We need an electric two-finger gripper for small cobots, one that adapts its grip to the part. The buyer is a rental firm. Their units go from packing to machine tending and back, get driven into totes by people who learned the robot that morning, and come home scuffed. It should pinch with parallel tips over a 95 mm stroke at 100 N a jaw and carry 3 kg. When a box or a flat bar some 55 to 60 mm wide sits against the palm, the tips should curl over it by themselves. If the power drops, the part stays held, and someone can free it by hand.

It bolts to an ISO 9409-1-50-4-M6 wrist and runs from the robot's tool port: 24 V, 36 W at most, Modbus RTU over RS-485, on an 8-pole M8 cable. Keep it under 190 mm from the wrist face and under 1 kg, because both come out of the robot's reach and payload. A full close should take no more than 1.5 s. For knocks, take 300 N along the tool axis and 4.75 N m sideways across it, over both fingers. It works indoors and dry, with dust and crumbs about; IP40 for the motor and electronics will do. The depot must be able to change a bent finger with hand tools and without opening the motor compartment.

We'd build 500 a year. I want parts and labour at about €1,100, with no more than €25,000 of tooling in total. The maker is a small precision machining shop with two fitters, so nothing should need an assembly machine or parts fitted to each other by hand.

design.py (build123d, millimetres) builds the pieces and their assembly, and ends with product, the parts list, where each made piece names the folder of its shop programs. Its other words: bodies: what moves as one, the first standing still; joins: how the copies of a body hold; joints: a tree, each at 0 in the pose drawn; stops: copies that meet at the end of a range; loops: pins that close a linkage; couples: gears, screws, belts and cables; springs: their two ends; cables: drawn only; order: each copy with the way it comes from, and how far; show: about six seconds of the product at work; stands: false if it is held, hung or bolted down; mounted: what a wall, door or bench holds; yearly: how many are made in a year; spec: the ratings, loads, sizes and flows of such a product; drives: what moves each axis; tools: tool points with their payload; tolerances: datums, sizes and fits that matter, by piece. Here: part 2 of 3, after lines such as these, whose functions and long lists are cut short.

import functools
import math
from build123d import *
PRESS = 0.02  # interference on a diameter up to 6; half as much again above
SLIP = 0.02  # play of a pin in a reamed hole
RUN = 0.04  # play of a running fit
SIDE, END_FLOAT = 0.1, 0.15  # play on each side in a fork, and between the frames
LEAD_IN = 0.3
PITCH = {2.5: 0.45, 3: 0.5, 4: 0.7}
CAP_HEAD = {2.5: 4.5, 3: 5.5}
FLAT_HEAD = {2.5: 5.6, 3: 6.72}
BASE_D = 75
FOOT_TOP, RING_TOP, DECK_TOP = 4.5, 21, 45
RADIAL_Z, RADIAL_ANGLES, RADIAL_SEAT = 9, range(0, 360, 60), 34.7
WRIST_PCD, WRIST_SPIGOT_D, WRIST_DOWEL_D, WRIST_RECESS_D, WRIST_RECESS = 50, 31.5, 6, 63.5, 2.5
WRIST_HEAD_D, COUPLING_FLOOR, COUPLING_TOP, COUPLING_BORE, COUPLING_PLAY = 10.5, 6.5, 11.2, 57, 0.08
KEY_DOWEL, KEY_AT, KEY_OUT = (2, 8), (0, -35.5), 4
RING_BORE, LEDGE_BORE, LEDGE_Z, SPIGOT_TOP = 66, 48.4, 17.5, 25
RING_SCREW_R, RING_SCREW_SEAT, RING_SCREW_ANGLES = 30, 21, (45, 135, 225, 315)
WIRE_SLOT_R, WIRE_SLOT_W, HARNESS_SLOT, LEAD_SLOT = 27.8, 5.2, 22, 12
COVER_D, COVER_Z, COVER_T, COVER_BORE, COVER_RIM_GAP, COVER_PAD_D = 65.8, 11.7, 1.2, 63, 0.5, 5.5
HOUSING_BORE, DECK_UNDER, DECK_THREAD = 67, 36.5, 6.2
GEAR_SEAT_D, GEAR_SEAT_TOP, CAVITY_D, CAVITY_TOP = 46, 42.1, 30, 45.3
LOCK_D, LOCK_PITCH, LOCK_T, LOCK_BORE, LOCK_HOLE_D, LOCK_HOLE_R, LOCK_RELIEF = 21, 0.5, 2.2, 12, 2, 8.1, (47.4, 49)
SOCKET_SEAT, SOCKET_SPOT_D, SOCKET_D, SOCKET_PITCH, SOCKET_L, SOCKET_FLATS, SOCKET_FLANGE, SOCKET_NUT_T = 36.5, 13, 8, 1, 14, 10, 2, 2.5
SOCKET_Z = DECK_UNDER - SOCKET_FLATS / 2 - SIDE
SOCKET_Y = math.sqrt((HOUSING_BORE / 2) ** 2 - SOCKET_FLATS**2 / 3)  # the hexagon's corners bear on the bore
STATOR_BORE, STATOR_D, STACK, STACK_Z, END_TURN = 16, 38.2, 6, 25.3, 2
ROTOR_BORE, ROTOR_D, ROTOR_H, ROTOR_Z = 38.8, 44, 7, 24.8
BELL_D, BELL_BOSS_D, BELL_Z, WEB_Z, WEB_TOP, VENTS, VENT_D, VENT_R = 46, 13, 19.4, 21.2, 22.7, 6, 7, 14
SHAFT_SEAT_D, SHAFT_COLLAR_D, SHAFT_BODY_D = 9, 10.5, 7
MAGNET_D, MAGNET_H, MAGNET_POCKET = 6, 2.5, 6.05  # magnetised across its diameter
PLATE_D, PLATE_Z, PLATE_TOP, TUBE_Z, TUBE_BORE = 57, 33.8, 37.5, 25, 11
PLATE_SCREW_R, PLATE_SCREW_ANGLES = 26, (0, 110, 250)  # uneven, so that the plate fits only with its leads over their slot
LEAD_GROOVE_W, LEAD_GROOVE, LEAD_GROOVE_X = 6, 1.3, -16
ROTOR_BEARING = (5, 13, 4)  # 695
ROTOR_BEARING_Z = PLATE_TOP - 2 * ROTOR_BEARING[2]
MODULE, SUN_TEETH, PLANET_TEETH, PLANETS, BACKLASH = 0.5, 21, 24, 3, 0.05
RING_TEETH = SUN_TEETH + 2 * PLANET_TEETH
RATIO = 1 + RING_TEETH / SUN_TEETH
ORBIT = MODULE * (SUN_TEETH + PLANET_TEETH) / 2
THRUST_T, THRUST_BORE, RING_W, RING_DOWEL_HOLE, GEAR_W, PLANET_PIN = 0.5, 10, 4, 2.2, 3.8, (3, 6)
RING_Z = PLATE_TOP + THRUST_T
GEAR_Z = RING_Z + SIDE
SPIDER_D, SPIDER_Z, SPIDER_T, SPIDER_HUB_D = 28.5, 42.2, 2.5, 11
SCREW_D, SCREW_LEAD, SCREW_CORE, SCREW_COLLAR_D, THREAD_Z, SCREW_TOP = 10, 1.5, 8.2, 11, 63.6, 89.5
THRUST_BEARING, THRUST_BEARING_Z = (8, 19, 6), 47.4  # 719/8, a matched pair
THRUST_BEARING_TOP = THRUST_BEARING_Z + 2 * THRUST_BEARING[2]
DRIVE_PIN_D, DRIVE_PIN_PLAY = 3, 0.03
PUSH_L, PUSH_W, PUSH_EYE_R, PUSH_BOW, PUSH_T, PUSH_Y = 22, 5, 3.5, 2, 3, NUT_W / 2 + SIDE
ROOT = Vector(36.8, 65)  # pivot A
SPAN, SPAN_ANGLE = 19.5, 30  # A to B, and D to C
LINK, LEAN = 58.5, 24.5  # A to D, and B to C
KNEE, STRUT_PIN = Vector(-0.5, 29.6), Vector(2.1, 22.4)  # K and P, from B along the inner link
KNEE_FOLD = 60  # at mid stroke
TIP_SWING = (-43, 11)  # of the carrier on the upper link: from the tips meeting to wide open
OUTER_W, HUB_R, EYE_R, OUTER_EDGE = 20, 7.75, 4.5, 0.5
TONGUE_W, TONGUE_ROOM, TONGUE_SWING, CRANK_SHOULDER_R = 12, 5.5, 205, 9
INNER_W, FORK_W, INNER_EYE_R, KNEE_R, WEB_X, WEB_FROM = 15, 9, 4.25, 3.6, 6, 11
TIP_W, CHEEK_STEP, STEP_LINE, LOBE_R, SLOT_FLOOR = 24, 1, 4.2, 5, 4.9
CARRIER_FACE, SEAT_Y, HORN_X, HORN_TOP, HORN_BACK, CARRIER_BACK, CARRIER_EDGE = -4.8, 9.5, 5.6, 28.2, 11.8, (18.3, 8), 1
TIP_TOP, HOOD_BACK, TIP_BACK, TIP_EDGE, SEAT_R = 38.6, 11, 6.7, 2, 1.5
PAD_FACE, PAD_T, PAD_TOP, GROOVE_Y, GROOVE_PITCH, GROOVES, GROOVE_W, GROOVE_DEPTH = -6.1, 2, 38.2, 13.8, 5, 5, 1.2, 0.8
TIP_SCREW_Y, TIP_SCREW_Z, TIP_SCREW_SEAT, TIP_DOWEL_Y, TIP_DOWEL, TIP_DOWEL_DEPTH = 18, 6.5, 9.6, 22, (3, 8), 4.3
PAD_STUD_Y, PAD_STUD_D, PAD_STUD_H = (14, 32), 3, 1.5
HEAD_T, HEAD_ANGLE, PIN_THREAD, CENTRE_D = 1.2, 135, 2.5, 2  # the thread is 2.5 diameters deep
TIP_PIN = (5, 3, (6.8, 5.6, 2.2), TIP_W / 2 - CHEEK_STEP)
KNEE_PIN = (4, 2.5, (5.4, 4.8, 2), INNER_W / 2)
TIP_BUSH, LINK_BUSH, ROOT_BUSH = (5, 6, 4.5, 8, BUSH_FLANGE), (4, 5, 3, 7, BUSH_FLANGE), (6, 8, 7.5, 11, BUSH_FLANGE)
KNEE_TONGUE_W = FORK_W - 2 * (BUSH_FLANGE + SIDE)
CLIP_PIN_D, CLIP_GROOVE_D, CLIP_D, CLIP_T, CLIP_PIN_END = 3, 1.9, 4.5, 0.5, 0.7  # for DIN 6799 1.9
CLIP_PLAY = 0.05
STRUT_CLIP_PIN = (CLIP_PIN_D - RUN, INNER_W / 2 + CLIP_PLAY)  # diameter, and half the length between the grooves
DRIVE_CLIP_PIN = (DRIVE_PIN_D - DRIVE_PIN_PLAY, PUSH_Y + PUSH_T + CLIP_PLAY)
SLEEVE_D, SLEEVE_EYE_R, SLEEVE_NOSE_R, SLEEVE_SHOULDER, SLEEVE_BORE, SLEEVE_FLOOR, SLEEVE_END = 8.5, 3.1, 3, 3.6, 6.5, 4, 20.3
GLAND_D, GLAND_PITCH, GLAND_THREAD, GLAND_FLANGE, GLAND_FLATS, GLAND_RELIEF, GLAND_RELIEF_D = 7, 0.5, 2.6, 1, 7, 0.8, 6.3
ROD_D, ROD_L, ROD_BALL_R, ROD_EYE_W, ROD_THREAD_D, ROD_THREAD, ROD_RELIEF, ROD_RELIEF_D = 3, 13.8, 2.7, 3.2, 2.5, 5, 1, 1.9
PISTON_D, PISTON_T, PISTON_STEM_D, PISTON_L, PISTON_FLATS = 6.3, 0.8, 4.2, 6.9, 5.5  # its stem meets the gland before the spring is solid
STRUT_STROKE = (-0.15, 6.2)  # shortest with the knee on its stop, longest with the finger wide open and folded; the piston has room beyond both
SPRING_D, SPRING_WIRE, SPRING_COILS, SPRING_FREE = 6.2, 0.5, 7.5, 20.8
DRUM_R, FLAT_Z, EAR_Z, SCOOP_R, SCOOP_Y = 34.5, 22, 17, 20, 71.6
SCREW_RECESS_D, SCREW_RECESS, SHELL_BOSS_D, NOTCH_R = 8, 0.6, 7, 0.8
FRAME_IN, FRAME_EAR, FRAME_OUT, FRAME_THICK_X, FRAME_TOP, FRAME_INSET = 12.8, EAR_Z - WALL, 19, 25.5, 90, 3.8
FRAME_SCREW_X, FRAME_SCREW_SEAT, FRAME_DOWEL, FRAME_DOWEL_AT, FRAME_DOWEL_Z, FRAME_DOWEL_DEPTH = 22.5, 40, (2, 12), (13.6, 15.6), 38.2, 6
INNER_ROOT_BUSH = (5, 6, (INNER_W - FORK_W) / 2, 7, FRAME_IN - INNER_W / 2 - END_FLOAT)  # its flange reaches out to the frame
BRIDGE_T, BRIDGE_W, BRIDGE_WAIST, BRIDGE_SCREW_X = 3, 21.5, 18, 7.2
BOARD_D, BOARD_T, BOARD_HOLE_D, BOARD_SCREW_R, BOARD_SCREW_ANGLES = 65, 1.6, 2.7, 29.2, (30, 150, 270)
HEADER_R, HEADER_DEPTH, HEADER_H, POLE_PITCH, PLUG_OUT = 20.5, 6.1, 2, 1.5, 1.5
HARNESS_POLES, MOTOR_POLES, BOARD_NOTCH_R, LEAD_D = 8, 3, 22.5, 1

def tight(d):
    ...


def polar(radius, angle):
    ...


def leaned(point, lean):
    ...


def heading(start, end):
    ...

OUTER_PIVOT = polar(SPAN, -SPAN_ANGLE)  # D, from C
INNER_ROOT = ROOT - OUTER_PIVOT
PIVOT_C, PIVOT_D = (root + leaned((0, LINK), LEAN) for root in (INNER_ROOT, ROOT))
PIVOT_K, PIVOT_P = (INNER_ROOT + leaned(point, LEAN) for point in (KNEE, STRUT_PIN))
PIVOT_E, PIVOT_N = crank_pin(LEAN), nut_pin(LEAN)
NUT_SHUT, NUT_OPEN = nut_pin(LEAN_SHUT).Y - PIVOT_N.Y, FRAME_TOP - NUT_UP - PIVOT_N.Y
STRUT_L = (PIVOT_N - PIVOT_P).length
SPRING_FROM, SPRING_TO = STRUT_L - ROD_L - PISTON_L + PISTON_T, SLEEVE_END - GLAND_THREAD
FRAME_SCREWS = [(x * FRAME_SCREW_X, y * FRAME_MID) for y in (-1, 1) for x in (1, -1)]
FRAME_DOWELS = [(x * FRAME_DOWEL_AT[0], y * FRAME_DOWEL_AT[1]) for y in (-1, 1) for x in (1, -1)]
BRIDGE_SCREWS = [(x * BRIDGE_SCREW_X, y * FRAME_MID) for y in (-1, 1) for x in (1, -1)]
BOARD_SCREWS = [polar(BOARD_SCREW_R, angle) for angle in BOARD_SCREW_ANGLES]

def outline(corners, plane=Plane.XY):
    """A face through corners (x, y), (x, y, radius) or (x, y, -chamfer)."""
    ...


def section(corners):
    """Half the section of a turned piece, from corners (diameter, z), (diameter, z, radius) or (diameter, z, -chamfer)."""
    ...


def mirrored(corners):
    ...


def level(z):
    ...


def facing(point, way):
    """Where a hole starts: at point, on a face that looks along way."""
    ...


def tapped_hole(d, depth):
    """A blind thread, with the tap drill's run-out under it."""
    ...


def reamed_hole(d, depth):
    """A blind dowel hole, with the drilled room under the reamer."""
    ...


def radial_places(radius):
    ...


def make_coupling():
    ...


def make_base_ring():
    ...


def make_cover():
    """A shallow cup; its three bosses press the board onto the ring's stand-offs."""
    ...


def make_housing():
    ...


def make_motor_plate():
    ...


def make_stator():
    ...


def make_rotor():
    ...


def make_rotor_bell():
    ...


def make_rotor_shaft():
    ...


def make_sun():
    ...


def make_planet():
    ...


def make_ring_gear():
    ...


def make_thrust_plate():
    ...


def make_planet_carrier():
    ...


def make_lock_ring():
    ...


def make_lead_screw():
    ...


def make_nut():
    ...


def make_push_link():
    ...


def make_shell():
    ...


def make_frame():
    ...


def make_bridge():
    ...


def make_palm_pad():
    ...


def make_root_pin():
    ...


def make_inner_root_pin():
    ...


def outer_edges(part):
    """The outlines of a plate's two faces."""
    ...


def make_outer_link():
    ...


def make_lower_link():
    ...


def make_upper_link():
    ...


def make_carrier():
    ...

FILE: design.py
def make_fingertip():
    face, foot, hood = PAD_FACE + PAD_T, SEAT_Y + SIDE, HORN_TOP + SIDE  # the dowel sets its height
    with BuildPart() as tip:
        extrude(outline([(face, foot), (HORN_X, foot, SEAT_R + 0.2), (HORN_X, hood, SEAT_R), (HOOD_BACK, hood), (TIP_BACK, TIP_TOP, 3.5), (face, TIP_TOP)]), TIP_W / 2, both=True)
        fillet([e for e in outer_edges(tip.part) if e.center().Y > hood + 1], TIP_EDGE)
        with Locations(*[facing((HORN_X, TIP_SCREW_Y, way * TIP_SCREW_Z), (1, 0, 0)) for way in (1, -1)]):
            Hole(3 / 2, HORN_X - face)
        with Locations(facing((HORN_X, TIP_DOWEL_Y, 0), (1, 0, 0))):
            reamed_hole(TIP_DOWEL[0] + SLIP, TIP_DOWEL_DEPTH)
        with Locations(*[facing((face, y, 0), (-1, 0, 0)) for y in PAD_STUD_Y]):
            Hole(PAD_STUD_D / 2, PAD_STUD_H + 0.5)
    return tip.part


def make_pad():
    """Its back lies on z = 0, and x runs across the finger."""
    half = TIP_W / 2
    with BuildPart() as pad:
        extrude(outline(mirrored([(half, SEAT_Y + SIDE, 1), (half, PAD_TOP, TIP_EDGE)])), PAD_T)
        fillet(pad.faces().sort_by(Axis.Z)[-1].edges(), 0.6)
        for k in range(GROOVES):
            y = GROOVE_Y + k * GROOVE_PITCH
            extrude(outline([(y - GROOVE_W / 2, PAD_T), (y - GROOVE_W / 3, PAD_T - GROOVE_DEPTH), (y + GROOVE_W / 3, PAD_T - GROOVE_DEPTH), (y + GROOVE_W / 2, PAD_T)], Plane.YZ),
                    TIP_W, both=True, mode=Mode.SUBTRACT)
        with BuildSketch():
            with Locations(*[(0, y) for y in PAD_STUD_Y]):
                Circle(PAD_STUD_D / 2 - 0.05)
        extrude(amount=-PAD_STUD_H)
    return pad.part


def bush(bore, d, length, flange, flange_t):
    """The flange stands on z = 0, the sleeve points down. Pressing it in takes up to 0.016 of the pin's play."""
    sleeve = tight(d)
    with BuildPart() as part:
        revolve(section([(bore, -length), (sleeve, -length, -0.2), (sleeve, 0), (flange, 0), (flange, flange_t), (bore, flange_t, -0.2)]), Axis.Z)
    return part.part


def make_root_bush():
    return bush(*ROOT_BUSH)


def make_inner_root_bush():
    return bush(*INNER_ROOT_BUSH)


def make_link_bush():
    return bush(*LINK_BUSH)


def make_tip_bush():
    return bush(*TIP_BUSH)


def pivot_pin(pin):
    """A pin whose flatted head keeps it from turning, and whose tapped end seats a countersunk screw."""
    d, thread, head, half = pin
    shank, cone = d - RUN, half - FLAT_HEAD[thread] / 2
    end = cone + shank / 2 - 0.5
    with BuildPart() as part:
        with BuildSketch(level(-half)):
            RectangleRounded(*head)
        extrude(amount=HEAD_T)
        revolve(section([(0, HEAD_T - half), (shank, HEAD_T - half), (shank, end, -LEAD_IN), (0, end)]), Axis.Z)
        revolve(section([(0, cone), (shank - 1, end), (0, end)]), Axis.Z, mode=Mode.SUBTRACT)
        revolve(section([(0, -half), (CENTRE_D, -half), (0, CENTRE_D / 2 - half)]), Axis.Z, mode=Mode.SUBTRACT)
        with Locations((0, 0, end)):
            tapped_hole(thread, PIN_THREAD * thread)
    return part.part


def make_tip_pin():
    return pivot_pin(TIP_PIN)


def make_knee_pin():
    return pivot_pin(KNEE_PIN)


def clip_pin(d, near):
    """A hardened pin with a groove for an E-clip at each end."""
    far = near + CLIP_T + CLIP_PLAY
    end = far + CLIP_PIN_END
    half = [(d, near), (CLIP_GROOVE_D, near), (CLIP_GROOVE_D, far), (d, far), (d, end, -0.2), (0, end)]
    with BuildPart() as pin:
        revolve(section(half + [(corner[0], -corner[1], *corner[2:]) for corner in reversed(half)]), Axis.Z)
    return pin.part


def make_strut_pin():
    return clip_pin(*STRUT_CLIP_PIN)


def make_drive_pin():
    return clip_pin(*DRIVE_CLIP_PIN)


# ---- Spring strut: z runs from pin P toward the nut, y along the pins
def spanner_flats(across, z, height):
    for way in (1, -1):
        extrude(outline([(way * x, y) for x, y in ((across / 2, -across), (across, -across), (across, across), (across / 2, across))], level(z)), height, dir=(0, 0, 1), mode=Mode.SUBTRACT)


def make_strut_sleeve():
    thread = SLEEVE_END - GLAND_THREAD - 1
    with BuildPart() as sleeve:
        revolve(section([(0, -SLEEVE_EYE_R), (SLEEVE_D, -SLEEVE_EYE_R), (SLEEVE_D, SLEEVE_END), (GLAND_D, SLEEVE_END), (GLAND_D, thread),
                         (SLEEVE_BORE, thread), (SLEEVE_BORE, SLEEVE_FLOOR), (0, SLEEVE_FLOOR)]), Axis.Z)
        eye = mirrored([(SLEEVE_EYE_R, -SLEEVE_EYE_R, SLEEVE_NOSE_R), (SLEEVE_EYE_R, SLEEVE_SHOULDER, SEAT_R), (SLEEVE_D, SLEEVE_SHOULDER), (SLEEVE_D, 2 * SLEEVE_END)])
        extrude(outline(eye, Plane.XZ), SLEEVE_D, both=True, mode=Mode.INTERSECT)
        with Locations(facing((0, 0, 0), (0, 1, 0))):
            Hole(CLIP_PIN_D / 2)
    return sleeve.part


def make_strut_gland():
    bore = ROD_D
    with BuildPart() as gland:
        revolve(section([(bore, -GLAND_THREAD, -LEAD_IN), (GLAND_D, -GLAND_THREAD, -LEAD_IN), (GLAND_D, -GLAND_RELIEF), (GLAND_RELIEF_D, -GLAND_RELIEF), (GLAND_RELIEF_D, 0), (SLEEVE_D, 0),
                         (SLEEVE_D, GLAND_FLANGE, -LEAD_IN), (bore, GLAND_FLANGE)]), Axis.Z)
        spanner_flats(GLAND_FLATS, 0, GLAND_FLANGE)
    return gland.part


def make_strut_rod():
    with BuildPart() as rod:
        revolve(section([(0, -ROD_L - ROD_THREAD), (ROD_THREAD_D, -ROD_L - ROD_THREAD, -LEAD_IN), (ROD_THREAD_D, -ROD_L - ROD_RELIEF), (ROD_RELIEF_D, -ROD_L - ROD_RELIEF),
                         (ROD_RELIEF_D, -ROD_L), (ROD_D - RUN, -ROD_L), (ROD_D - RUN, 0), (0, 0)]), Axis.Z)
        Sphere(ROD_BALL_R)
        Box(2 * ROD_L, ROD_EYE_W, 4 * ROD_L, mode=Mode.INTERSECT)
        with Locations(facing((0, 0, 0), (0, 1, 0))):
            Hole(DRIVE_PIN_D / 2)
    return rod.part


def make_strut_piston():
    with BuildPart() as piston:
        revolve(section([(ROD_THREAD_D, -PISTON_L), (PISTON_D, -PISTON_L, -0.2), (PISTON_D, PISTON_T - PISTON_L), (PISTON_STEM_D, PISTON_T - PISTON_L), (PISTON_STEM_D, 0, -0.2), (ROD_THREAD_D, 0)]), Axis.Z)
        spanner_flats(PISTON_FLATS, -PISTON_L, PISTON_T)
    return piston.part


def make_strut_spring():
    return tube(SPRING_D - 2 * SPRING_WIRE, SPRING_D, SPRING_TO - SPRING_FROM)


# ---- Board
def board_notches():
    """Corners of the two notches in front of the headers; the board lies face down, so its y is the gripper's -y."""
    harness, leads = POLE_PITCH * HARNESS_POLES / 2 + 2, POLE_PITCH * MOTOR_POLES / 2 + 2
    return [[(-harness, -BOARD_D), (harness, -BOARD_D), (harness, -BOARD_NOTCH_R, 1), (-harness, -BOARD_NOTCH_R, 1)],
            [(-BOARD_D, -leads), (-BOARD_NOTCH_R, -leads, 1), (-BOARD_NOTCH_R, leads, 1), (-BOARD_D, leads)]]


def make_board():
    with BuildPart() as board:
        with BuildSketch():
            Circle(BOARD_D / 2)
            for notch in board_notches():
                add(outline(notch), mode=Mode.SUBTRACT)
            with Locations(*[polar(BOARD_SCREW_R, -angle) for angle in BOARD_SCREW_ANGLES]):
                Circle(BOARD_HOLE_D / 2, mode=Mode.SUBTRACT)
        extrude(amount=BOARD_T)
    return board.part


# ---- Bought parts
def tube(bore, d, length):
    with BuildPart() as part:
        revolve(section([(bore, 0), (d, 0), (d, length), (bore, length)]), Axis.Z)
    return part.part


def screw(d, length, head, top, key, key_depth):
    with BuildPart() as part:
        revolve(section([(0, -length), (d, -length, -0.12 * d), *head, (0, top)]), Axis.Z)
        with BuildSketch(level(top)):
            RegularPolygon(key / 2, 6, major_radius=False)
        extrude(amount=-key_depth, mode=Mode.SUBTRACT)
    return part.part


def cap_screw(d, length):
    return screw(d, length, [(d, 0), (CAP_HEAD[d], 0), (CAP_HEAD[d], d, -0.1 * d)], d, d - 0.5, 0.55 * d)


def flat_screw(d, length):
    return screw(d, length, [(d, (d - FLAT_HEAD[d]) / 2), (FLAT_HEAD[d], 0)], 0, d - 1, 0.44 * d)


def button_screw(d, length):
    return screw(d, length, [(d, 0), (1.9 * d, 0), (1.9 * d, 0.08 * d), (1.5 * d, 0.42 * d, d / 2), (0.8 * d, 0.55 * d)], 0.55 * d, 2.5, 0.33 * d)


def dowel(d, length):
    with BuildPart() as part:
        revolve(section([(0, 0), (d, 0, -0.1 * d), (d, length, -0.1 * d), (0, length)]), Axis.Z)
    return part.part


def bearing_rings(bore, d, width):
    """Inner and outer ring; the outer one carries the shields."""
    race, land = bore + 0.32 * (d - bore), d - 0.25 * (d - bore)
    with BuildPart() as outer:
        revolve(section([(race + 0.2, 0.3), (land, 0.3), (land, 0), (d, 0, -0.2), (d, width, -0.2), (land, width), (land, width - 0.3), (race + 0.2, width - 0.3)]), Axis.Z)
    return tube(bore, race, width), outer.part


def e_clip():
    with BuildPart() as part:
        with BuildSketch():
            Circle(CLIP_D / 2)
            Circle(CLIP_GROOVE_D / 2, mode=Mode.SUBTRACT)
            add(outline([(0, -0.8), (0.8, -0.8), (CLIP_D, -1.4), (CLIP_D, 1.4), (0.8, 0.8), (0, 0.8)]), mode=Mode.SUBTRACT)
        extrude(amount=CLIP_T)
    return part.part


def socket():
    """The face of its hexagon lies on z = 0."""
    floor = SOCKET_L - 6.5
    with BuildPart() as part:
        revolve(section([(0, 0), (SOCKET_D, 0), (SOCKET_D, SOCKET_L, -0.5), (5.8, SOCKET_L), (5.8, floor), (0, floor)]), Axis.Z)
        with BuildSketch():
            RegularPolygon(SOCKET_FLATS / 2, 6, major_radius=False)
        extrude(amount=-SOCKET_FLANGE)
        with BuildSketch(level(floor)):
            Circle(0.3)
            with PolarLocations(1.7, 7):
                Circle(0.3)
        extrude(amount=5)
    return part.part


def socket_nut():
    with BuildPart() as part:
        with BuildSketch():
            RegularPolygon(SOCKET_FLATS / 2, 6, major_radius=False)
            Circle(SOCKET_D / 2, mode=Mode.SUBTRACT)
        extrude(amount=SOCKET_NUT_T)
    return part.part


def header(poles):
    """Side-entry header on z = 0, with its mouth at x = 0 toward +x."""
    with BuildPart() as part:
        Box(HEADER_DEPTH, POLE_PITCH * poles + 3.75, HEADER_H, align=(Align.MAX, Align.CENTER, Align.MIN))
        add(plug(poles, 2 * PRESS), mode=Mode.SUBTRACT)
    return part.part


def plug(poles, less=0):
    width = POLE_PITCH * poles - less
    with BuildPart() as part:
        with Locations((PLUG_OUT, 0, 0.4)):
            Box(PLUG_OUT + 4.5, width + 1.5, 1.1, align=(Align.MAX, Align.CENTER, Align.MIN))
            Box(PLUG_OUT + 4.5, width, HEADER_H - 0.4, align=(Align.MAX, Align.CENTER, Align.MIN))  # key
            Box(1, width + 3, HEADER_H - 0.4, align=(Align.MAX, Align.CENTER, Align.MIN))  # grip
    return part.part


if __name__ == "__main__":
    upright, over = Rot(90, 0, 0), Rot(180, 0, 0)
    hands = [upright, Rot(0, 0, 180) * upright]  # the right finger and the front half, then the left and the rear
    up = lambda z: Pos(0, 0, z)
    both = lambda z: [up(z), over * up(z)]
    fingers = lambda point, turn=0: [hand * Pos(point) * Rot(0, 0, turn) for hand in hands]
    outers, inners, tips = fingers(ROOT, -LEAN), fingers(INNER_ROOT, -LEAN), fingers(PIVOT_C)
    struts = [at * Rot(0, 90, 0) * Rot(0, 0, 90) for at in fingers(PIVOT_P, heading(PIVOT_P, PIVOT_N))]
    tip_pivots = [at * Pos(point) for at in tips for point in (Vector(), OUTER_PIVOT)]
    knees = [at * Pos(KNEE) for at in inners]
    orbits = [Rot(0, 0, 360 * k / PLANETS) * Pos(ORBIT, 0) for k in range(PLANETS)]
    under_board = up(LEDGE_Z - BOARD_T) * over
    harness_at, leads_at = (under_board * Rot(0, 0, angle) * Pos(HEADER_R, 0) for angle in (-90, 180))
    rotor_inner, rotor_outer = bearing_rings(*ROTOR_BEARING)
    thrust_inner, thrust_outer = bearing_rings(*THRUST_BEARING)
    drive_pivots = [at for point in (PIVOT_N, PIVOT_E) for at in fingers(point)]
    rear = lambda y: Pos(0, y, SOCKET_Z) * Rot(-90, 0, 0)
    copies = lambda piece, places: [place * piece for place in places]
    assembly = Compound(children=[
        make_coupling(),  # Coupling-1
        make_base_ring(),  # Base ring-1
        make_housing(),  # Housing-1
        *copies(cap_screw(2.5, 6), radial_places(RADIAL_SEAT)),  # Coupling screw
        *copies(cap_screw(2.5, 20), [Pos(polar(RING_SCREW_R, angle)) * up(RING_SCREW_SEAT) * over for angle in RING_SCREW_ANGLES]),  # Ring screw
        *copies(dowel(*KEY_DOWEL), [Pos(*KEY_AT, FOOT_TOP + KEY_OUT) * over, Pos(*KEY_AT, RING_TOP - KEY_OUT)]),  # Key dowel
        rear(SOCKET_Y) * socket(),  # M8 socket-1
        rear(SOCKET_SEAT) * socket_nut(),  # Socket nut-1
        up(LEDGE_Z) * over * make_board(),  # Board-1
        make_cover(),  # Board cover-1
        *copies(flat_screw(2.5, 12), [Pos(at) * up(COVER_Z) * over for at in BOARD_SCREWS]),  # Board screw
        harness_at * header(HARNESS_POLES),  # Harness header-1
        harness_at * plug(HARNESS_POLES),  # Harness plug-1
        leads_at * header(MOTOR_POLES),  # Motor header-1
        leads_at * plug(MOTOR_POLES),  # Motor plug-1
        make_motor_plate(),  # Motor plate-1
        *copies(cap_screw(2.5, 8), [Pos(polar(PLATE_SCREW_R, angle)) * up(PLATE_Z) * over for angle in PLATE_SCREW_ANGLES]),  # Motor screw
        up(STACK_Z) * make_stator(),  # Motor stator-1
        up(ROTOR_Z) * make_rotor(),  # Motor rotor-1
        make_rotor_bell(),  # Rotor bell-1
        make_rotor_shaft(),  # Rotor shaft-1
        up(BELL_Z) * dowel(MAGNET_D, MAGNET_H),  # Encoder magnet-1
        *copies(rotor_inner, [up(ROTOR_BEARING_Z + k * ROTOR_BEARING[2]) for k in range(2)]),  # Rotor bearing inner
        *copies(rotor_outer, [up(ROTOR_BEARING_Z + k * ROTOR_BEARING[2]) for k in range(2)]),  # Rotor bearing outer
        up(GEAR_Z) * Rot(0, 0, 180 / SUN_TEETH) * make_sun(),  # Sun gear-1
        *copies(make_planet(), [at * up(GEAR_Z) for at in orbits]),  # Planet gear
        up(RING_Z) * make_ring_gear(),  # Ring gear-1
        up(PLATE_TOP) * make_thrust_plate(),  # Thrust plate-1
        make_planet_carrier(),  # Planet carrier-1
        *copies(dowel(*PLANET_PIN), [at * up(SPIDER_Z + SPIDER_T - PLANET_PIN[1]) for at in orbits]),  # Planet pin
        up(SPIDER_Z) * over * flat_screw(3, 8),  # Carrier screw-1
        make_lead_screw(),  # Lead screw-1
        *copies(thrust_inner, [up(THRUST_BEARING_Z + k * THRUST_BEARING[2]) for k in range(2)]),  # Thrust bearing inner
        *copies(thrust_outer, [up(THRUST_BEARING_Z + k * THRUST_BEARING[2]) for k in range(2)]),  # Thrust bearing outer
        up(THRUST_BEARING_Z - LOCK_T) * make_lock_ring(),  # Lock ring-1
        up(PIVOT_N.Y) * upright * make_nut(),  # Drive nut-1
        *copies(make_drive_pin(), drive_pivots),  # Drive pin
        *copies(e_clip(), [at * side for at in drive_pivots for side in both(DRIVE_CLIP_PIN[1] + SLIP)]),  # Drive clip
        *copies(make_push_link(), [at * up(way * (PUSH_Y + PUSH_T / 2)) for at in fingers(PIVOT_N, heading(PIVOT_N, PIVOT_E)) for way in (1, -1)]),  # Push link
        *copies(make_frame(), hands),  # Frame
        *copies(dowel(*FRAME_DOWEL), [Pos(*at, FRAME_DOWEL_Z) for at in FRAME_DOWELS]),  # Frame dowel
        *copies(cap_screw(3, 10), [Pos(*at, FRAME_SCREW_SEAT) * over for at in FRAME_SCREWS]),  # Frame screw
        up(FRAME_TOP) * make_bridge(),  # Bridge-1
        *copies(flat_screw(2.5, 8), [Pos(*at, FRAME_TOP + BRIDGE_T) for at in BRIDGE_SCREWS]),  # Bridge screw
        up(FRAME_TOP + BRIDGE_T) * make_palm_pad(),  # Palm pad-1
        *copies(make_shell(), hands),  # Shell
        *copies(make_root_pin(), outers),  # Root pin
        *copies(button_screw(4, 8), [at * side for at in outers for side in both(EAR_Z - SCREW_RECESS)]),  # Root screw
        *copies(make_root_bush(), [at * side for at in outers for side in both(OUTER_W / 2)]),  # Root bush
        *copies(make_inner_root_pin(), inners),  # Inner root pin
        *copies(make_inner_root_bush(), [at * side for at in inners for side in both(INNER_W / 2)]),  # Inner root bush
        *copies(flat_screw(3, 8), [at * side for at in inners for side in both(FLAT_Z)]),  # Shell screw
        *copies(make_outer_link(), outers),  # Outer finger link
        *copies(make_lower_link(), inners),  # Lower finger link
        *copies(make_upper_link(), inners),  # Upper finger link
        *copies(make_link_bush(), [at * side for at in knees for side in both(KNEE_TONGUE_W / 2)]),  # Link bush
        *copies(make_knee_pin(), [at * Rot(0, 0, HEAD_ANGLE) for at in knees]),  # Knee pin
        *copies(flat_screw(2.5, 6), [at * up(KNEE_PIN[3]) for at in knees]),  # Knee screw
        *copies(make_carrier(), tips),  # Finger carrier
        *copies(make_tip_bush(), [at * side for at in tip_pivots for side in both(TONGUE_W / 2)]),  # Tip bush
        *copies(make_tip_pin(), [at * Rot(0, 0, HEAD_ANGLE) for at in tip_pivots]),  # Tip pin
        *copies(flat_screw(3, 8), [at * up(TIP_PIN[3]) for at in tip_pivots]),  # Pivot screw
        *copies(make_fingertip(), tips),  # Fingertip
        *copies(make_pad(), [at * Pos(PAD_FACE + PAD_T, 0) * Rot(0, -90, 0) for at in tips]),  # Finger pad
        *copies(dowel(*TIP_DOWEL), [at * facing((HORN_X - TIP_DOWEL[1] / 2, TIP_DOWEL_Y, 0), (1, 0, 0)) for at in tips]),  # Tip dowel
        *copies(cap_screw(3, 10), [at * facing((TIP_SCREW_SEAT, TIP_SCREW_Y, way * TIP_SCREW_Z), (1, 0, 0)) for at in tips for way in (1, -1)]),  # Tip screw
        *copies(make_strut_pin(), fingers(PIVOT_P)),  # Strut pin
        *copies(e_clip(), [at * side * Rot(0, 0, turn) for at in fingers(PIVOT_P) for side, turn in zip(both(STRUT_CLIP_PIN[1] + SLIP), (45, 90))]),  # Strut clip
        *copies(make_strut_sleeve(), struts),  # Strut sleeve
        *copies(make_strut_gland(), [at * up(SLEEVE_END) for at in struts]),  # Strut gland
        *copies(make_strut_rod(), [at * up(STRUT_L) for at in struts]),  # Strut rod
        *copies(make_strut_piston(), [at * up(STRUT_L - ROD_L) for at in struts]),  # Strut piston
        *copies(make_strut_spring(), [at * up(SPRING_FROM) for at in struts]),  # Strut spring
    ])


# ---- The product
ALUMINIUM, STRONG, STAINLESS, STEEL, BRONZE = "aluminium 6061-T6", "aluminium 7075-T6", "stainless steel 303", "alloy steel 42CrMo4", "phosphor bronze"
BLACK, WHITE, RUBBER = "#26282e anodised aluminium", "#ecebee paint", "#2c2d31 rubber"
HANDS = {"right": 1, "left": -1}


def made(material, finish, **words):
    return {"material": material, "finish": finish, **words}


def thread(male, d, start, end, pitch=None):
    return {"male": male, "d": d, "pitch": pitch or PITCH[d], "from": list(start), "to": list(end)}


def fastener(name):
    return {"bought": name, "finish": "blackened steel"}


def unit(name, material, finish, grams, **words):
    return {"bought": name, "material": material, "finish": finish, "grams": grams, **words}


def some(name, *numbers):
    return [f"{name}-{number}" for number in numbers]


def own(name, hand, count=1):
    """The copies of a piece that belong to the right finger (hand 1) or the left (hand -1)."""
    return some(name, *range(1 + count * (hand < 0), 1 + count * (1 + (hand < 0))))


def spot(point, hand, y=0):
    return [hand * point.X, hand * y, point.Y]


def clips(pin):
    """The two E-clips of that drive pin: the one in front of its finger, then the one behind."""
    return some("Drive clip", 2 * pin - 1, 2 * pin)


def pose(grip, fold, seconds):
    return {"move": {"grip": round(grip, 2), "right knee": fold, "left knee": fold}, "seconds": seconds}


def put(copies, way, travel, **words):
    return {"put": [copies] if isinstance(copies, str) else copies, "from": list(way), "travel": travel, **words}


MOTOR = "frameless brushless motor 4406, 24 V, 0.12 N m rated, 0.17 N m peak, 3200 rpm"
THRUST_PAIR = "angular contact ball bearing 719/8, sealed, 8 x 19 x 6"
made_pieces = {
    "Coupling": made(ALUMINIUM, BLACK),
    "Base ring": made(ALUMINIUM, BLACK),
    "Housing": made(ALUMINIUM, BLACK, threads=[thread(False, LOCK_D, (0, 0, CAVITY_TOP), (0, 0, LOCK_RELIEF[0]), LOCK_PITCH)]),
    "Board": made("FR4", "green"),
    "Board cover": made(ALUMINIUM, BLACK),
    "Motor plate": made(ALUMINIUM, "aluminium"),
    "Rotor bell": made(ALUMINIUM, "aluminium"),
    "Rotor shaft": made(STAINLESS, "stainless steel"),
    "Sun gear": made(STEEL, "steel"),
    "Planet gear": made(BRONZE, "bronze"),
    "Ring gear": made(STEEL, "steel"),
    "Thrust plate": made("stainless spring steel 301", "stainless steel"),
    "Planet carrier": made(STEEL, "steel"),
    "Lock ring": made("brass C360", "brass", threads=[thread(True, LOCK_D, (0, 0, LOCK_T), (0, 0, 0), LOCK_PITCH)]),
    "Lead screw": made(STAINLESS, "stainless steel"),
    "Drive nut": made(BRONZE, "bronze"),
    "Drive pin": made(STEEL, "blackened steel"),
    "Push link": made(BRONZE, "bronze"),
    "Frame": made(ALUMINIUM, BLACK),
    "Bridge": made(ALUMINIUM, BLACK),
    "Palm pad": made("rubber NBR", RUBBER),
    "Shell": made("PC-ABS", "#ecebee plastic"),
    "Root pin": made(STEEL, "blackened steel"),
    "Inner root pin": made(STEEL, "blackened steel"),
    "Outer finger link": made(STRONG, BLACK),
    "Lower finger link": made(STRONG, BLACK),
    "Upper finger link": made(STRONG, BLACK),
    "Finger carrier": made(ALUMINIUM, WHITE),
    "Fingertip": made(STRONG, "#3a3b40 anodised aluminium"),
    "Finger pad": made("rubber NBR", RUBBER),
    "Knee pin": made(STEEL, "blackened steel"),
    "Tip pin": made(STEEL, "blackened steel"),
    "Strut pin": made(STEEL, "blackened steel"),
    "Strut sleeve": made(STRONG, BLACK, threads=[thread(False, GLAND_D, (0, 0, SLEEVE_END), (0, 0, SLEEVE_END - GLAND_THREAD - 1), GLAND_PITCH)]),
    "Strut gland": made("brass C360", "brass", threads=[thread(True, GLAND_D, (0, 0, -GLAND_THREAD), (0, 0, -GLAND_RELIEF), GLAND_PITCH)]),
    "Strut rod": made(STAINLESS, "stainless steel", threads=[thread(True, ROD_THREAD_D, (0, 0, -ROD_L - ROD_THREAD), (0, 0, -ROD_L - ROD_RELIEF))]),
    "Strut piston": made("brass C360", "brass", threads=[thread(False, ROD_THREAD_D, (0, 0, 0), (0, 0, -PISTON_L))]),
    "Strut spring": made("spring steel", "steel"),
    "Root bush": made(BRONZE, "bronze"),
    "Inner root bush": made(BRONZE, "bronze"),
    "Link bush": made(BRONZE, "bronze"),
    "Tip bush": made(BRONZE, "bronze"),
}
pieces = {name: {"folder": name.lower().replace(" ", "_"), **words} for name, words in made_pieces.items()} | {
    "Motor stator": unit(MOTOR, "copper", "copper", 44),
    "Motor rotor": unit(MOTOR, "steel", "steel", 16),
    "Encoder magnet": {"bought": "MAGNET 6x2.5"},
    "Rotor bearing inner": {"bought": "BEARING 695"},
    "Rotor bearing outer": {"bought": "BEARING 695"},
    "Thrust bearing inner": unit(THRUST_PAIR, "steel", "steel", 2.4),
    "Thrust bearing outer": unit(THRUST_PAIR, "steel", "steel", 4.8),
    "M8 socket": unit("M8 panel socket for the 24 V supply and RS-485, rear mounting, 8 poles, 1.5 A, with leads", "brass", "nickel", 5,
                      threads=[thread(True, SOCKET_D, (0, 0, SOCKET_L), (0, 0, 0), SOCKET_PITCH)]),
    "Socket nut": unit("panel nut M8 x 1, 10 across flats", "brass", "nickel", 0.8, threads=[thread(False, SOCKET_D, (0, 0, 0), (0, 0, SOCKET_NUT_T), SOCKET_PITCH)]),
    "Harness header": unit("Molex Pico-Lock 504050-0891 header, 2.5 A", "PA6", "black plastic", 0.3),
    "Harness plug": unit("Molex Pico-Lock 504051-0801 keyed plug, 2.5 A", "PA6", "black plastic", 0.2),
    "Motor header": unit("Molex Pico-Lock 504050-0391 header, 3 A", "PA6", "black plastic", 0.15),
    "Motor plug": unit("Molex Pico-Lock 504051-0301 keyed plug, 3 A", "PA6", "black plastic", 0.1),
    "Planet pin": {"bought": "ISO2338 3x6"},
    "Key dowel": {"bought": "ISO2338 2x8"},
    "Frame dowel": {"bought": "ISO2338 2x12"},
    "Tip dowel": {"bought": "ISO2338 3x8"},
    "Strut clip": {"bought": "DIN6799 1.9", "finish": "stainless steel"},
    "Drive clip": {"bought": "DIN6799 1.9", "finish": "stainless steel"},
    "Coupling screw": fastener("ISO4762 M2.5x6"),
    "Board screw": fastener("ISO10642 M2.5x12"),
    "Motor screw": fastener("ISO4762 M2.5x8"),
    "Ring screw": fastener("ISO4762 M2.5x20"),
    "Frame screw": fastener("ISO4762 M3x10"),
    "Tip screw": fastener("ISO4762 M3x10"),
    "Bridge screw": fastener("ISO10642 M2.5x8"),
    "Knee screw": fastener("ISO10642 M2.5x6"),
    "Carrier screw": fastener("ISO10642 M3x8"),
    "Shell screw": fastener("ISO10642 M3x8"),
    "Pivot screw": fastener("ISO10642 M3x8"),
    "Root screw": fastener("ISO7380 M4x8"),
}

# At the nut, in N: 0.11 N m of the motor, and the 0.137 N m that the board's current allows, through the planets (90%) and the greased screw (friction 0.1: 33%)
NUT_FORCE, NUT_PEAK = 590, 730
NUT_SPEED = round(3200 / 60 / RATIO * SCREW_LEAD, 1)  # mm/s: the whole stroke in 0.95 s
GRIP_RANGE = [round(NUT_SHUT, 2), round(NUT_OPEN, 2)]
UP, DOWN, AXIS = [0, 0, 1], [0, 0, -1], [0, 0, 0]
bodies = {
    "base": ["Housing-1"],
    "rotor": ["Rotor shaft-1", "Rotor bell-1", "Motor rotor-1", "Encoder magnet-1", "Sun gear-1", *some("Rotor bearing inner", 1, 2)],
    "screw": ["Lead screw-1", "Planet carrier-1", "Carrier screw-1", *some("Planet pin", 1, 2, 3), *some("Thrust bearing inner", 1, 2)],
    **{f"planet {k}": [f"Planet gear-{k}"] for k in (1, 2, 3)},
    "nut": ["Drive nut-1", *some("Drive pin", 1, 2), *clips(1), *clips(2)],
}
joints = [
    {"name": "grip", "type": "slide", "on": "base", "moves": "nut", "at": [0, 0, PIVOT_N.Y], "axis": UP, "range": GRIP_RANGE,
     "after": {"right knee": 0, "left knee": 0}},
    {"name": "screw", "type": "hinge", "on": "base", "moves": "screw", "at": [0, 0, THRUST_BEARING_TOP], "axis": UP},
    {"name": "rotor", "type": "hinge", "on": "base", "moves": "rotor", "at": [0, 0, PLATE_Z], "axis": UP},
    *[{"name": f"planet {k + 1}", "type": "hinge", "on": "screw", "moves": f"planet {k + 1}", "at": list(polar(ORBIT, 360 * k / PLANETS) + (0, 0, GEAR_Z + GEAR_W / 2)), "axis": UP} for k in range(PLANETS)],
]
couples = [
    {"follows": "screw", "drive": "grip", "ratio": -360 / SCREW_LEAD, "between": ["Lead screw-1", "Drive nut-1"]},
    {"follows": "rotor", "drive": "screw", "ratio": RATIO, "between": ["Sun gear-1", "Planet gear-1"]},
    *[{"follows": f"planet {k}", "drive": "screw", "ratio": -RING_TEETH / PLANET_TEETH, "between": [f"Planet gear-{k}", "Ring gear-1"]} for k in (1, 2, 3)],
]
joins = [
    ["Motor stator-1", "Motor plate-1", "glue"], ["Motor rotor-1", "Rotor bell-1", "glue"], ["Encoder magnet-1", "Rotor shaft-1", "glue"],
    ["Rotor shaft-1", "Rotor bell-1", "press"], ["Sun gear-1", "Rotor shaft-1", "press"], ["Palm pad-1", "Bridge-1", "glue"],
    ["Harness header-1", "Board-1", "solder"], ["Motor header-1", "Board-1", "solder"],
    ["Harness plug-1", "Harness header-1", "press"], ["Motor plug-1", "Motor header-1", "press"],  # they hold by a latch that a finger lifts
    *[[f"Rotor bearing inner-{k}", "Rotor shaft-1", "press"] for k in (1, 2)],  # the outer rings slide in, between a shoulder and the thrust plate
    *[[pin, "Planet carrier-1", "press"] for pin in some("Planet pin", 1, 2, 3)], ["Key dowel-1", "Coupling-1", "press"], ["Key dowel-2", "Housing-1", "press"],
    *[[pin, "Housing-1", "press"] for pin in some("Frame dowel", 1, 2, 3, 4)],  # m6 in H7 is only a light drive; frame and thrust plate shut them in
]
stops = [{"joint": "grip", "at": GRIP_RANGE[0], "between": some("Finger pad", 1, 2)}, {"joint": "grip", "at": GRIP_RANGE[1], "between": ["Drive nut-1", "Bridge-1"]}]
loops, springs, finger_groups, nut_steps, finger_steps = [], [], [], [], []
for side, hand in HANDS.items():
    one = lambda name: own(name, hand)[0]
    front, back, outward, inward = [0, -hand, 0], [0, hand, 0], [hand, 0, 0], [-hand, 0, 0]
    along = spot((PIVOT_N - PIVOT_P).normalized(), hand)
    against = [-v for v in along]
    nut_end, crank_end = (1, 3) if hand > 0 else (2, 4)  # this finger's drive pins
    bushes, pins, screws = own("Tip bush", hand, 4), own("Tip pin", hand, 2), own("Pivot screw", hand, 2)
    outer_bushes, root_bushes, knee_bushes = (own(name, hand, 2) for name in ("Root bush", "Inner root bush", "Link bush"))
    bodies |= {  # the strut pin and the drive pins are free to turn between their clips
        f"{side} push links": own("Push link", hand, 2),
        f"{side} outer link": [one("Outer finger link"), *outer_bushes, *bushes[2:], f"Drive pin-{crank_end}", *clips(crank_end)],
        f"{side} lower link": [one("Lower finger link"), *root_bushes, one("Knee pin"), one("Knee screw"), one("Strut pin"), *own("Strut clip", hand, 2)],
        f"{side} upper link": [one("Upper finger link"), *knee_bushes, *bushes[:2]],
        f"{side} tip": [one("Finger carrier"), one("Fingertip"), one("Finger pad"), one("Tip dowel"), *own("Tip screw", hand, 2), *pins, *screws],
        f"{side} strut sleeve": [one("Strut sleeve"), one("Strut gland"), one("Strut spring")],
        f"{side} strut rod": [one("Strut rod"), one("Strut piston")],
    }
    hinge = lambda name, on, moves, point, **words: {"name": f"{side} {name}", "type": "hinge", "on": on, "moves": f"{side} {moves}", "at": spot(point, hand), "axis": front, **words}
    joints += [
        hinge("push", "nut", "push links", PIVOT_N),
        hinge("outer root", "base", "outer link", ROOT),
        hinge("inner root", "base", "lower link", INNER_ROOT),
        hinge("knee", f"{side} lower link", "upper link", PIVOT_K, range=[0, KNEE_FOLD], holds_by="load"),
        hinge("tip", f"{side} upper link", "tip", PIVOT_C, range=list(TIP_SWING)),
        hinge("strut", f"{side} lower link", "strut sleeve", PIVOT_P),
        {"name": f"{side} strut stroke", "type": "slide", "on": f"{side} strut sleeve", "moves": f"{side} strut rod", "at": spot(PIVOT_P, hand), "axis": along, "range": list(STRUT_STROKE)},
    ]
    loops += [
        {"between": [f"{side} push links", f"{side} outer link"], "at": spot(PIVOT_E, hand), "axis": front},
        {"between": [f"{side} outer link", f"{side} tip"], "at": spot(PIVOT_D, hand), "axis": front},
        {"between": [f"{side} strut rod", "nut"], "at": spot(PIVOT_N, hand), "axis": front},
    ]
    # The outer link ends the fold sooner toward the ends of the stroke, at 47 degrees when wide open
    stops += [{"joint": f"{side} knee", "at": 0, "between": [one("Upper finger link"), one("Lower finger link")]},
              {"joint": f"{side} knee", "at": KNEE_FOLD, "between": [one("Lower finger link"), one("Outer finger link")]}]
    seat = lambda length: spot(PIVOT_P + (PIVOT_N - PIVOT_P).normalized() * length, hand)
    springs.append({"copy": one("Strut spring"), "from": [f"{side} strut rod", seat(SPRING_FROM)], "to": [f"{side} strut sleeve", seat(SPRING_TO)]})
    joins += [[copy, one(link), "press"] for link, fitted in (("Outer finger link", outer_bushes + bushes[2:]), ("Upper finger link", knee_bushes + bushes[:2]),
                                                              ("Lower finger link", root_bushes), ("Finger carrier", own("Tip dowel", hand))) for copy in fitted]
    joins.append([one("Finger pad"), one("Fingertip"), "glue"])
    facing_pair = lambda pair, travel: [put(copies, way, travel) for copies, way in zip(pair, (front, back))]
    finger_groups += [
        {"group": f"{side} strut", "steps": [
            {"put": [one("Strut rod")]}, put(one("Strut gland"), against, 25), put(one("Strut spring"), against, 25), put(one("Strut piston"), against, 15), put(one("Strut sleeve"), against, 25)]},
        {"group": f"{side} upper link", "steps": [{"put": [one("Upper finger link")]}, *facing_pair(knee_bushes, 10), *facing_pair(bushes[:2], 10)]},
        {"group": f"{side} outer link", "steps": [{"put": [one("Outer finger link")]}, *facing_pair(bushes[2:], 10), *facing_pair(outer_bushes, 10)]},
        {"group": f"{side} crank pin", "steps": [{"put": [f"Drive pin-{crank_end}"]}, put(clips(crank_end)[0], inward, 6)]},
        {"group": f"{side} tip", "steps": [
            {"put": [one("Finger carrier")]}, put(one("Tip dowel"), inward, 20), put(one("Fingertip"), inward, 20), put(own("Tip screw", hand, 2), outward, 20), put(one("Finger pad"), inward, 10)]},
        {"group": f"{side} finger", "steps": [
            {"put": [one("Lower finger link")]}, *facing_pair(root_bushes, 10),
            put(f"@{side} upper link", spot(leaned((0, 1), LEAN), hand), 15), put(one("Knee pin"), back, 20), put(one("Knee screw"), front, 10),
            put(f"@{side} tip", spot(polar(1, 90 - SPAN_ANGLE), hand), 20), put(pins[0], back, 25), put(screws[0], front, 10),
            put(f"@{side} outer link", spot(polar(1, -SPAN_ANGLE), hand), 30), put(pins[1], back, 25), put(screws[1], front, 10)]},
    ]
    nut_steps += [put(f"@{side} strut", against, 10), put(f"Drive pin-{nut_end}", front, 30), *facing_pair(own("Push link", hand, 2), 10), put(clips(nut_end), inward, 4)]
    finger_steps += [  # a whole finger goes in from the side on four sliding pins, and comes out so for service
        put(f"@{side} finger", outward, 45), put(one("Root pin"), front, 40), put(one("Inner root pin"), front, 45),
        put(f"@{side} crank pin", front, 40), {"put": [clips(crank_end)[1]], "path": [[-4.5 * hand, 0, 0], [-4.5 * hand, 20 * hand, 0]]},
        put(one("Strut pin"), front, 20), *[put(clip, spot(polar(1, angle), hand), 6) for clip, angle in zip(own("Strut clip", hand, 2), (225, 90))],
    ]

# Pivots, gears and lead screw are greased. Every fastening thread gets medium thread lock; the screws in the shells have a dry nylon patch instead, which spares the PC-ABS.
# Socket, leads and plug are one finished harness. The gear stage and all below it go in with the housing upside down.
FRONT, BACK = [0, -1, 0], [0, 1, 0]
order = [
    *finger_groups,
    {"group": "screw drive", "steps": [{"put": ["Drive nut-1"]}, *nut_steps, put("Lead screw-1", DOWN, 16, lead=SCREW_LEAD, at=AXIS)]},
    {"group": "coupling", "steps": [{"put": ["Coupling-1"]}, put("Key dowel-1", UP, 15)]},
    {"group": "planet carrier", "steps": [{"put": ["Planet carrier-1"]}, put(some("Planet pin", 1, 2, 3), DOWN, 10)]},
    {"group": "rotor", "steps": [{"put": ["Rotor bell-1"]}, put("Rotor shaft-1", UP, 20), put("Motor rotor-1", UP, 25), put("Encoder magnet-1", DOWN, 10)]},
    {"group": "motor", "steps": [
        {"put": ["Motor plate-1"]}, *[put([f"Rotor bearing inner-{k}", f"Rotor bearing outer-{k}"], UP, 15) for k in (1, 2)],
        put("Motor stator-1", DOWN, 15), put("@rotor", DOWN, 25), put("Thrust plate-1", UP, 10), put("Sun gear-1", UP, 10)]},
    {"group": "board", "steps": [{"put": ["Board-1"]}, put(["Harness header-1", "Motor header-1"], DOWN, 10)]},
    {"put": ["Housing-1"]},
    *[put([f"Thrust bearing inner-{k}", f"Thrust bearing outer-{k}"], DOWN, 40) for k in (2, 1)], put("Lock ring-1", DOWN, 30), put(some("Frame dowel", 1, 2, 3, 4), UP, 15),
    put("Key dowel-2", DOWN, 10), put(some("Frame", 1, 2), UP, 20), put(some("Frame screw", 1, 2, 3, 4), DOWN, 30),
    put("@screw drive", UP, 50), put("Bridge-1", UP, 15), put(some("Bridge screw", 1, 2, 3, 4), UP, 15),
    put("@planet carrier", DOWN, 30), put("Carrier screw-1", DOWN, 30), put("Ring gear-1", DOWN, 25), put(some("Planet gear", 1, 2, 3), DOWN, 25),
    {"put": ["M8 socket-1"], "path": [[0, -16, 0], [0, -16, -25]]}, put("Socket nut-1", BACK, 15),
    put("@motor", DOWN, 25), put(some("Motor screw", 1, 2, 3), DOWN, 25),
    put("Base ring-1", DOWN, 15), put(some("Ring screw", 1, 2, 3, 4), DOWN, 40),
    put("@board", DOWN, 25), put("Harness plug-1", BACK, 5), put("Motor plug-1", [-1, 0, 0], 5), put("Board cover-1", DOWN, 15), put(some("Board screw", 1, 2, 3), DOWN, 25),
    *finger_steps,
    put("Palm pad-1", UP, 10), put("Shell-1", FRONT, 30), put("Shell-2", BACK, 30),
    put([*some("Root screw", 1, 4), *some("Shell screw", 1, 4)], FRONT, 15), put([*some("Root screw", 2, 3), *some("Shell screw", 2, 3)], BACK, 15),
    put("@coupling", DOWN, 15), *[put(f"Coupling screw-{k + 1}", polar(1, angle), 12) for k, angle in enumerate(RADIAL_ANGLES)],
]


def lead(colour, *points):
    return {"d": LEAD_D, "finish": f"{colour} plastic", "through": [["base", list(at), list(way)] for at, way in points]}


def pole(k, poles):
    return POLE_PITCH * (k - (poles - 1) / 2)


# Supply: 24 V, 1.5 A, from the robot's tool port to the M8 socket. Eight leads take it, RS-485, two inputs and two outputs to header J1.
# On the board: 2 A fuse, series diode and clamp; the motor rail feeds a DRV8313 bridge (2.5 A at the crest) and the 3.3 V converter (0.1 A) of controller and encoder.
# Three leads take the phases from header J2 (3 A a pin) to the stator: 1.3 A rms for a grip and 1.6 A rms at most, which at standstill is 1.8 and 2.3 A in one phase.
# That current flows for the 0.3 s in which the grip builds up; then the screw holds without it. The speed is that of the free stroke.
# So that the rotor's momentum doesn't add to the grip, the controller slows to a quarter of the speed short of the taught width, when it feels for an unknown one, and in homing.
# The encoder sits on the board, under the rotor's magnet. Its turns are counted into a FRAM, so the opening is known after a power cut; only a release by hand calls for homing.
# There is no brake or stop button: the screw locks itself, and the robot's stop cuts the tool port.
plug_back, plug_z = HEADER_R + PLUG_OUT, LEDGE_Z - BOARD_T - HEADER_H / 2
cables = [
    *[lead(colour, ((0.45 * x, SOCKET_Y - SOCKET_FLANGE, SOCKET_Z + 0.6 * (-1) ** k), FRONT), ((0.8 * x, WIRE_SLOT_R, SPIGOT_TOP), DOWN), ((x, WIRE_SLOT_R, LEDGE_Z), DOWN), ((x, plug_back, plug_z), FRONT))
      for k, colour in enumerate(["red", "blue", "white", "brown", "green", "yellow", "grey", "pink"]) for x in [pole(k, HARNESS_POLES)]],
    *[lead(colour, ((LEAD_GROOVE_X + 2, y / 2, STACK_Z + STACK + END_TURN), (-1, 0, 0.5)), ((-STATOR_D / 2, y, PLATE_Z + 0.6), (-1, 0, 0)), ((-BELL_D / 2 - 1, y, PLATE_Z + 0.6), (-1, 0, 0)),
           ((-WIRE_SLOT_R, y, PLATE_Z - 3.3), DOWN), ((-WIRE_SLOT_R, y, LEDGE_Z), DOWN), ((-plug_back, y, plug_z), (1, 0, 0)))
      for k, colour in enumerate(["yellow", "red", "black"]) for y in [pole(k, MOTOR_POLES)]],
]


def fits(seat, *features):
    """A point on the face that the piece seats on, and its close sizes."""
    return {"general": "ISO 2768-mK", "datums": [[*seat, 0][:3]], "features": list(features)}


def band(at, d, size, position=None):
    """A close diameter, by a point on its axis or by a height on the piece's own."""
    return {"at": [*at, 0][:3] if isinstance(at, (tuple, Vector)) else [0, 0, at], "d": round(d, 3), "size": size, **({"position": position} if position else {})}


def held(at, within):
    """A flat face that is held to plus or minus so much."""
    return {"at": list(at), "place": within}


def journal(pin):
    d, _, _, half = pin
    return fits((d / 2 + 0.2, 0, HEAD_T - half), band(-half / 2, d - RUN, "h7"))


# Bushes, sun and bell are tight by twice what their two bands can take away, and the dowels of 3 by 0.006 to 0.018; the bearing seats have the catalogue's fits.
# Pins, pilots and bonded seats are drawn with their least play, which H on the hole and h on the shaft can only widen.
K6 = [-0.006, 0]  # on a hole of 2: an m6 dowel is tight in it by 0.002 to 0.014
tolerances = {
    "Coupling": fits((BASE_D / 2 - 2, 0, 0), band(WRIST_RECESS / 2, WRIST_SPIGOT_D, "h7"), band((0, WRIST_PCD / 2, COUPLING_FLOOR - 2), WRIST_DOWEL_D, "H7"),
                     band(COUPLING_FLOOR, RING_BORE - COUPLING_PLAY, "h7"), band((*KEY_AT, FOOT_TOP / 2), KEY_DOWEL[0], K6, 0.03)),
    "Base ring": fits((BASE_D / 2 - 2, 0, FOOT_TOP), band(COUPLING_FLOOR, RING_BORE, "H7"), band(RING_TOP + 2, HOUSING_BORE - RUN, "h7"), band((*KEY_AT, RADIAL_Z), KEY_DOWEL[0] + SLIP, "H7", 0.03)),
    "Housing": fits((BASE_D / 2 - 2, 0, RING_TOP), band(THRUST_BEARING_TOP - 2, THRUST_BEARING[1], "H6"), band(RING_Z + 1, GEAR_SEAT_D, "H7"), band(RING_TOP + 2, HOUSING_BORE, "H7"),
                    band((*KEY_AT, RING_TOP + 2), KEY_DOWEL[0], K6, 0.03), *[band((*at, DECK_TOP - 1), FRAME_DOWEL[0], "H7", 0.02) for at in FRAME_DOWELS]),
    "Motor plate": fits((0, PLATE_SCREW_R, DECK_UNDER), band(PLATE_TOP - 2, ROTOR_BEARING[1], "H6"), band(DECK_UNDER + 0.4, GEAR_SEAT_D - RUN, "h7"), band(STACK_Z + 2, STATOR_BORE - RUN, "h7")),
    "Rotor bell": fits((SHAFT_COLLAR_D / 2, 0, WEB_TOP), band(WEB_Z, SHAFT_SEAT_D, "JS6"), band(ROTOR_Z + 2, ROTOR_D + RUN, "H7")),
    "Rotor shaft": fits((SHAFT_BODY_D / 2 - 0.5, 0, ROTOR_BEARING_Z), band(PLATE_TOP, ROTOR_BEARING[0], "js5"), band(WEB_TOP - 1, tight(SHAFT_SEAT_D), "js6")),
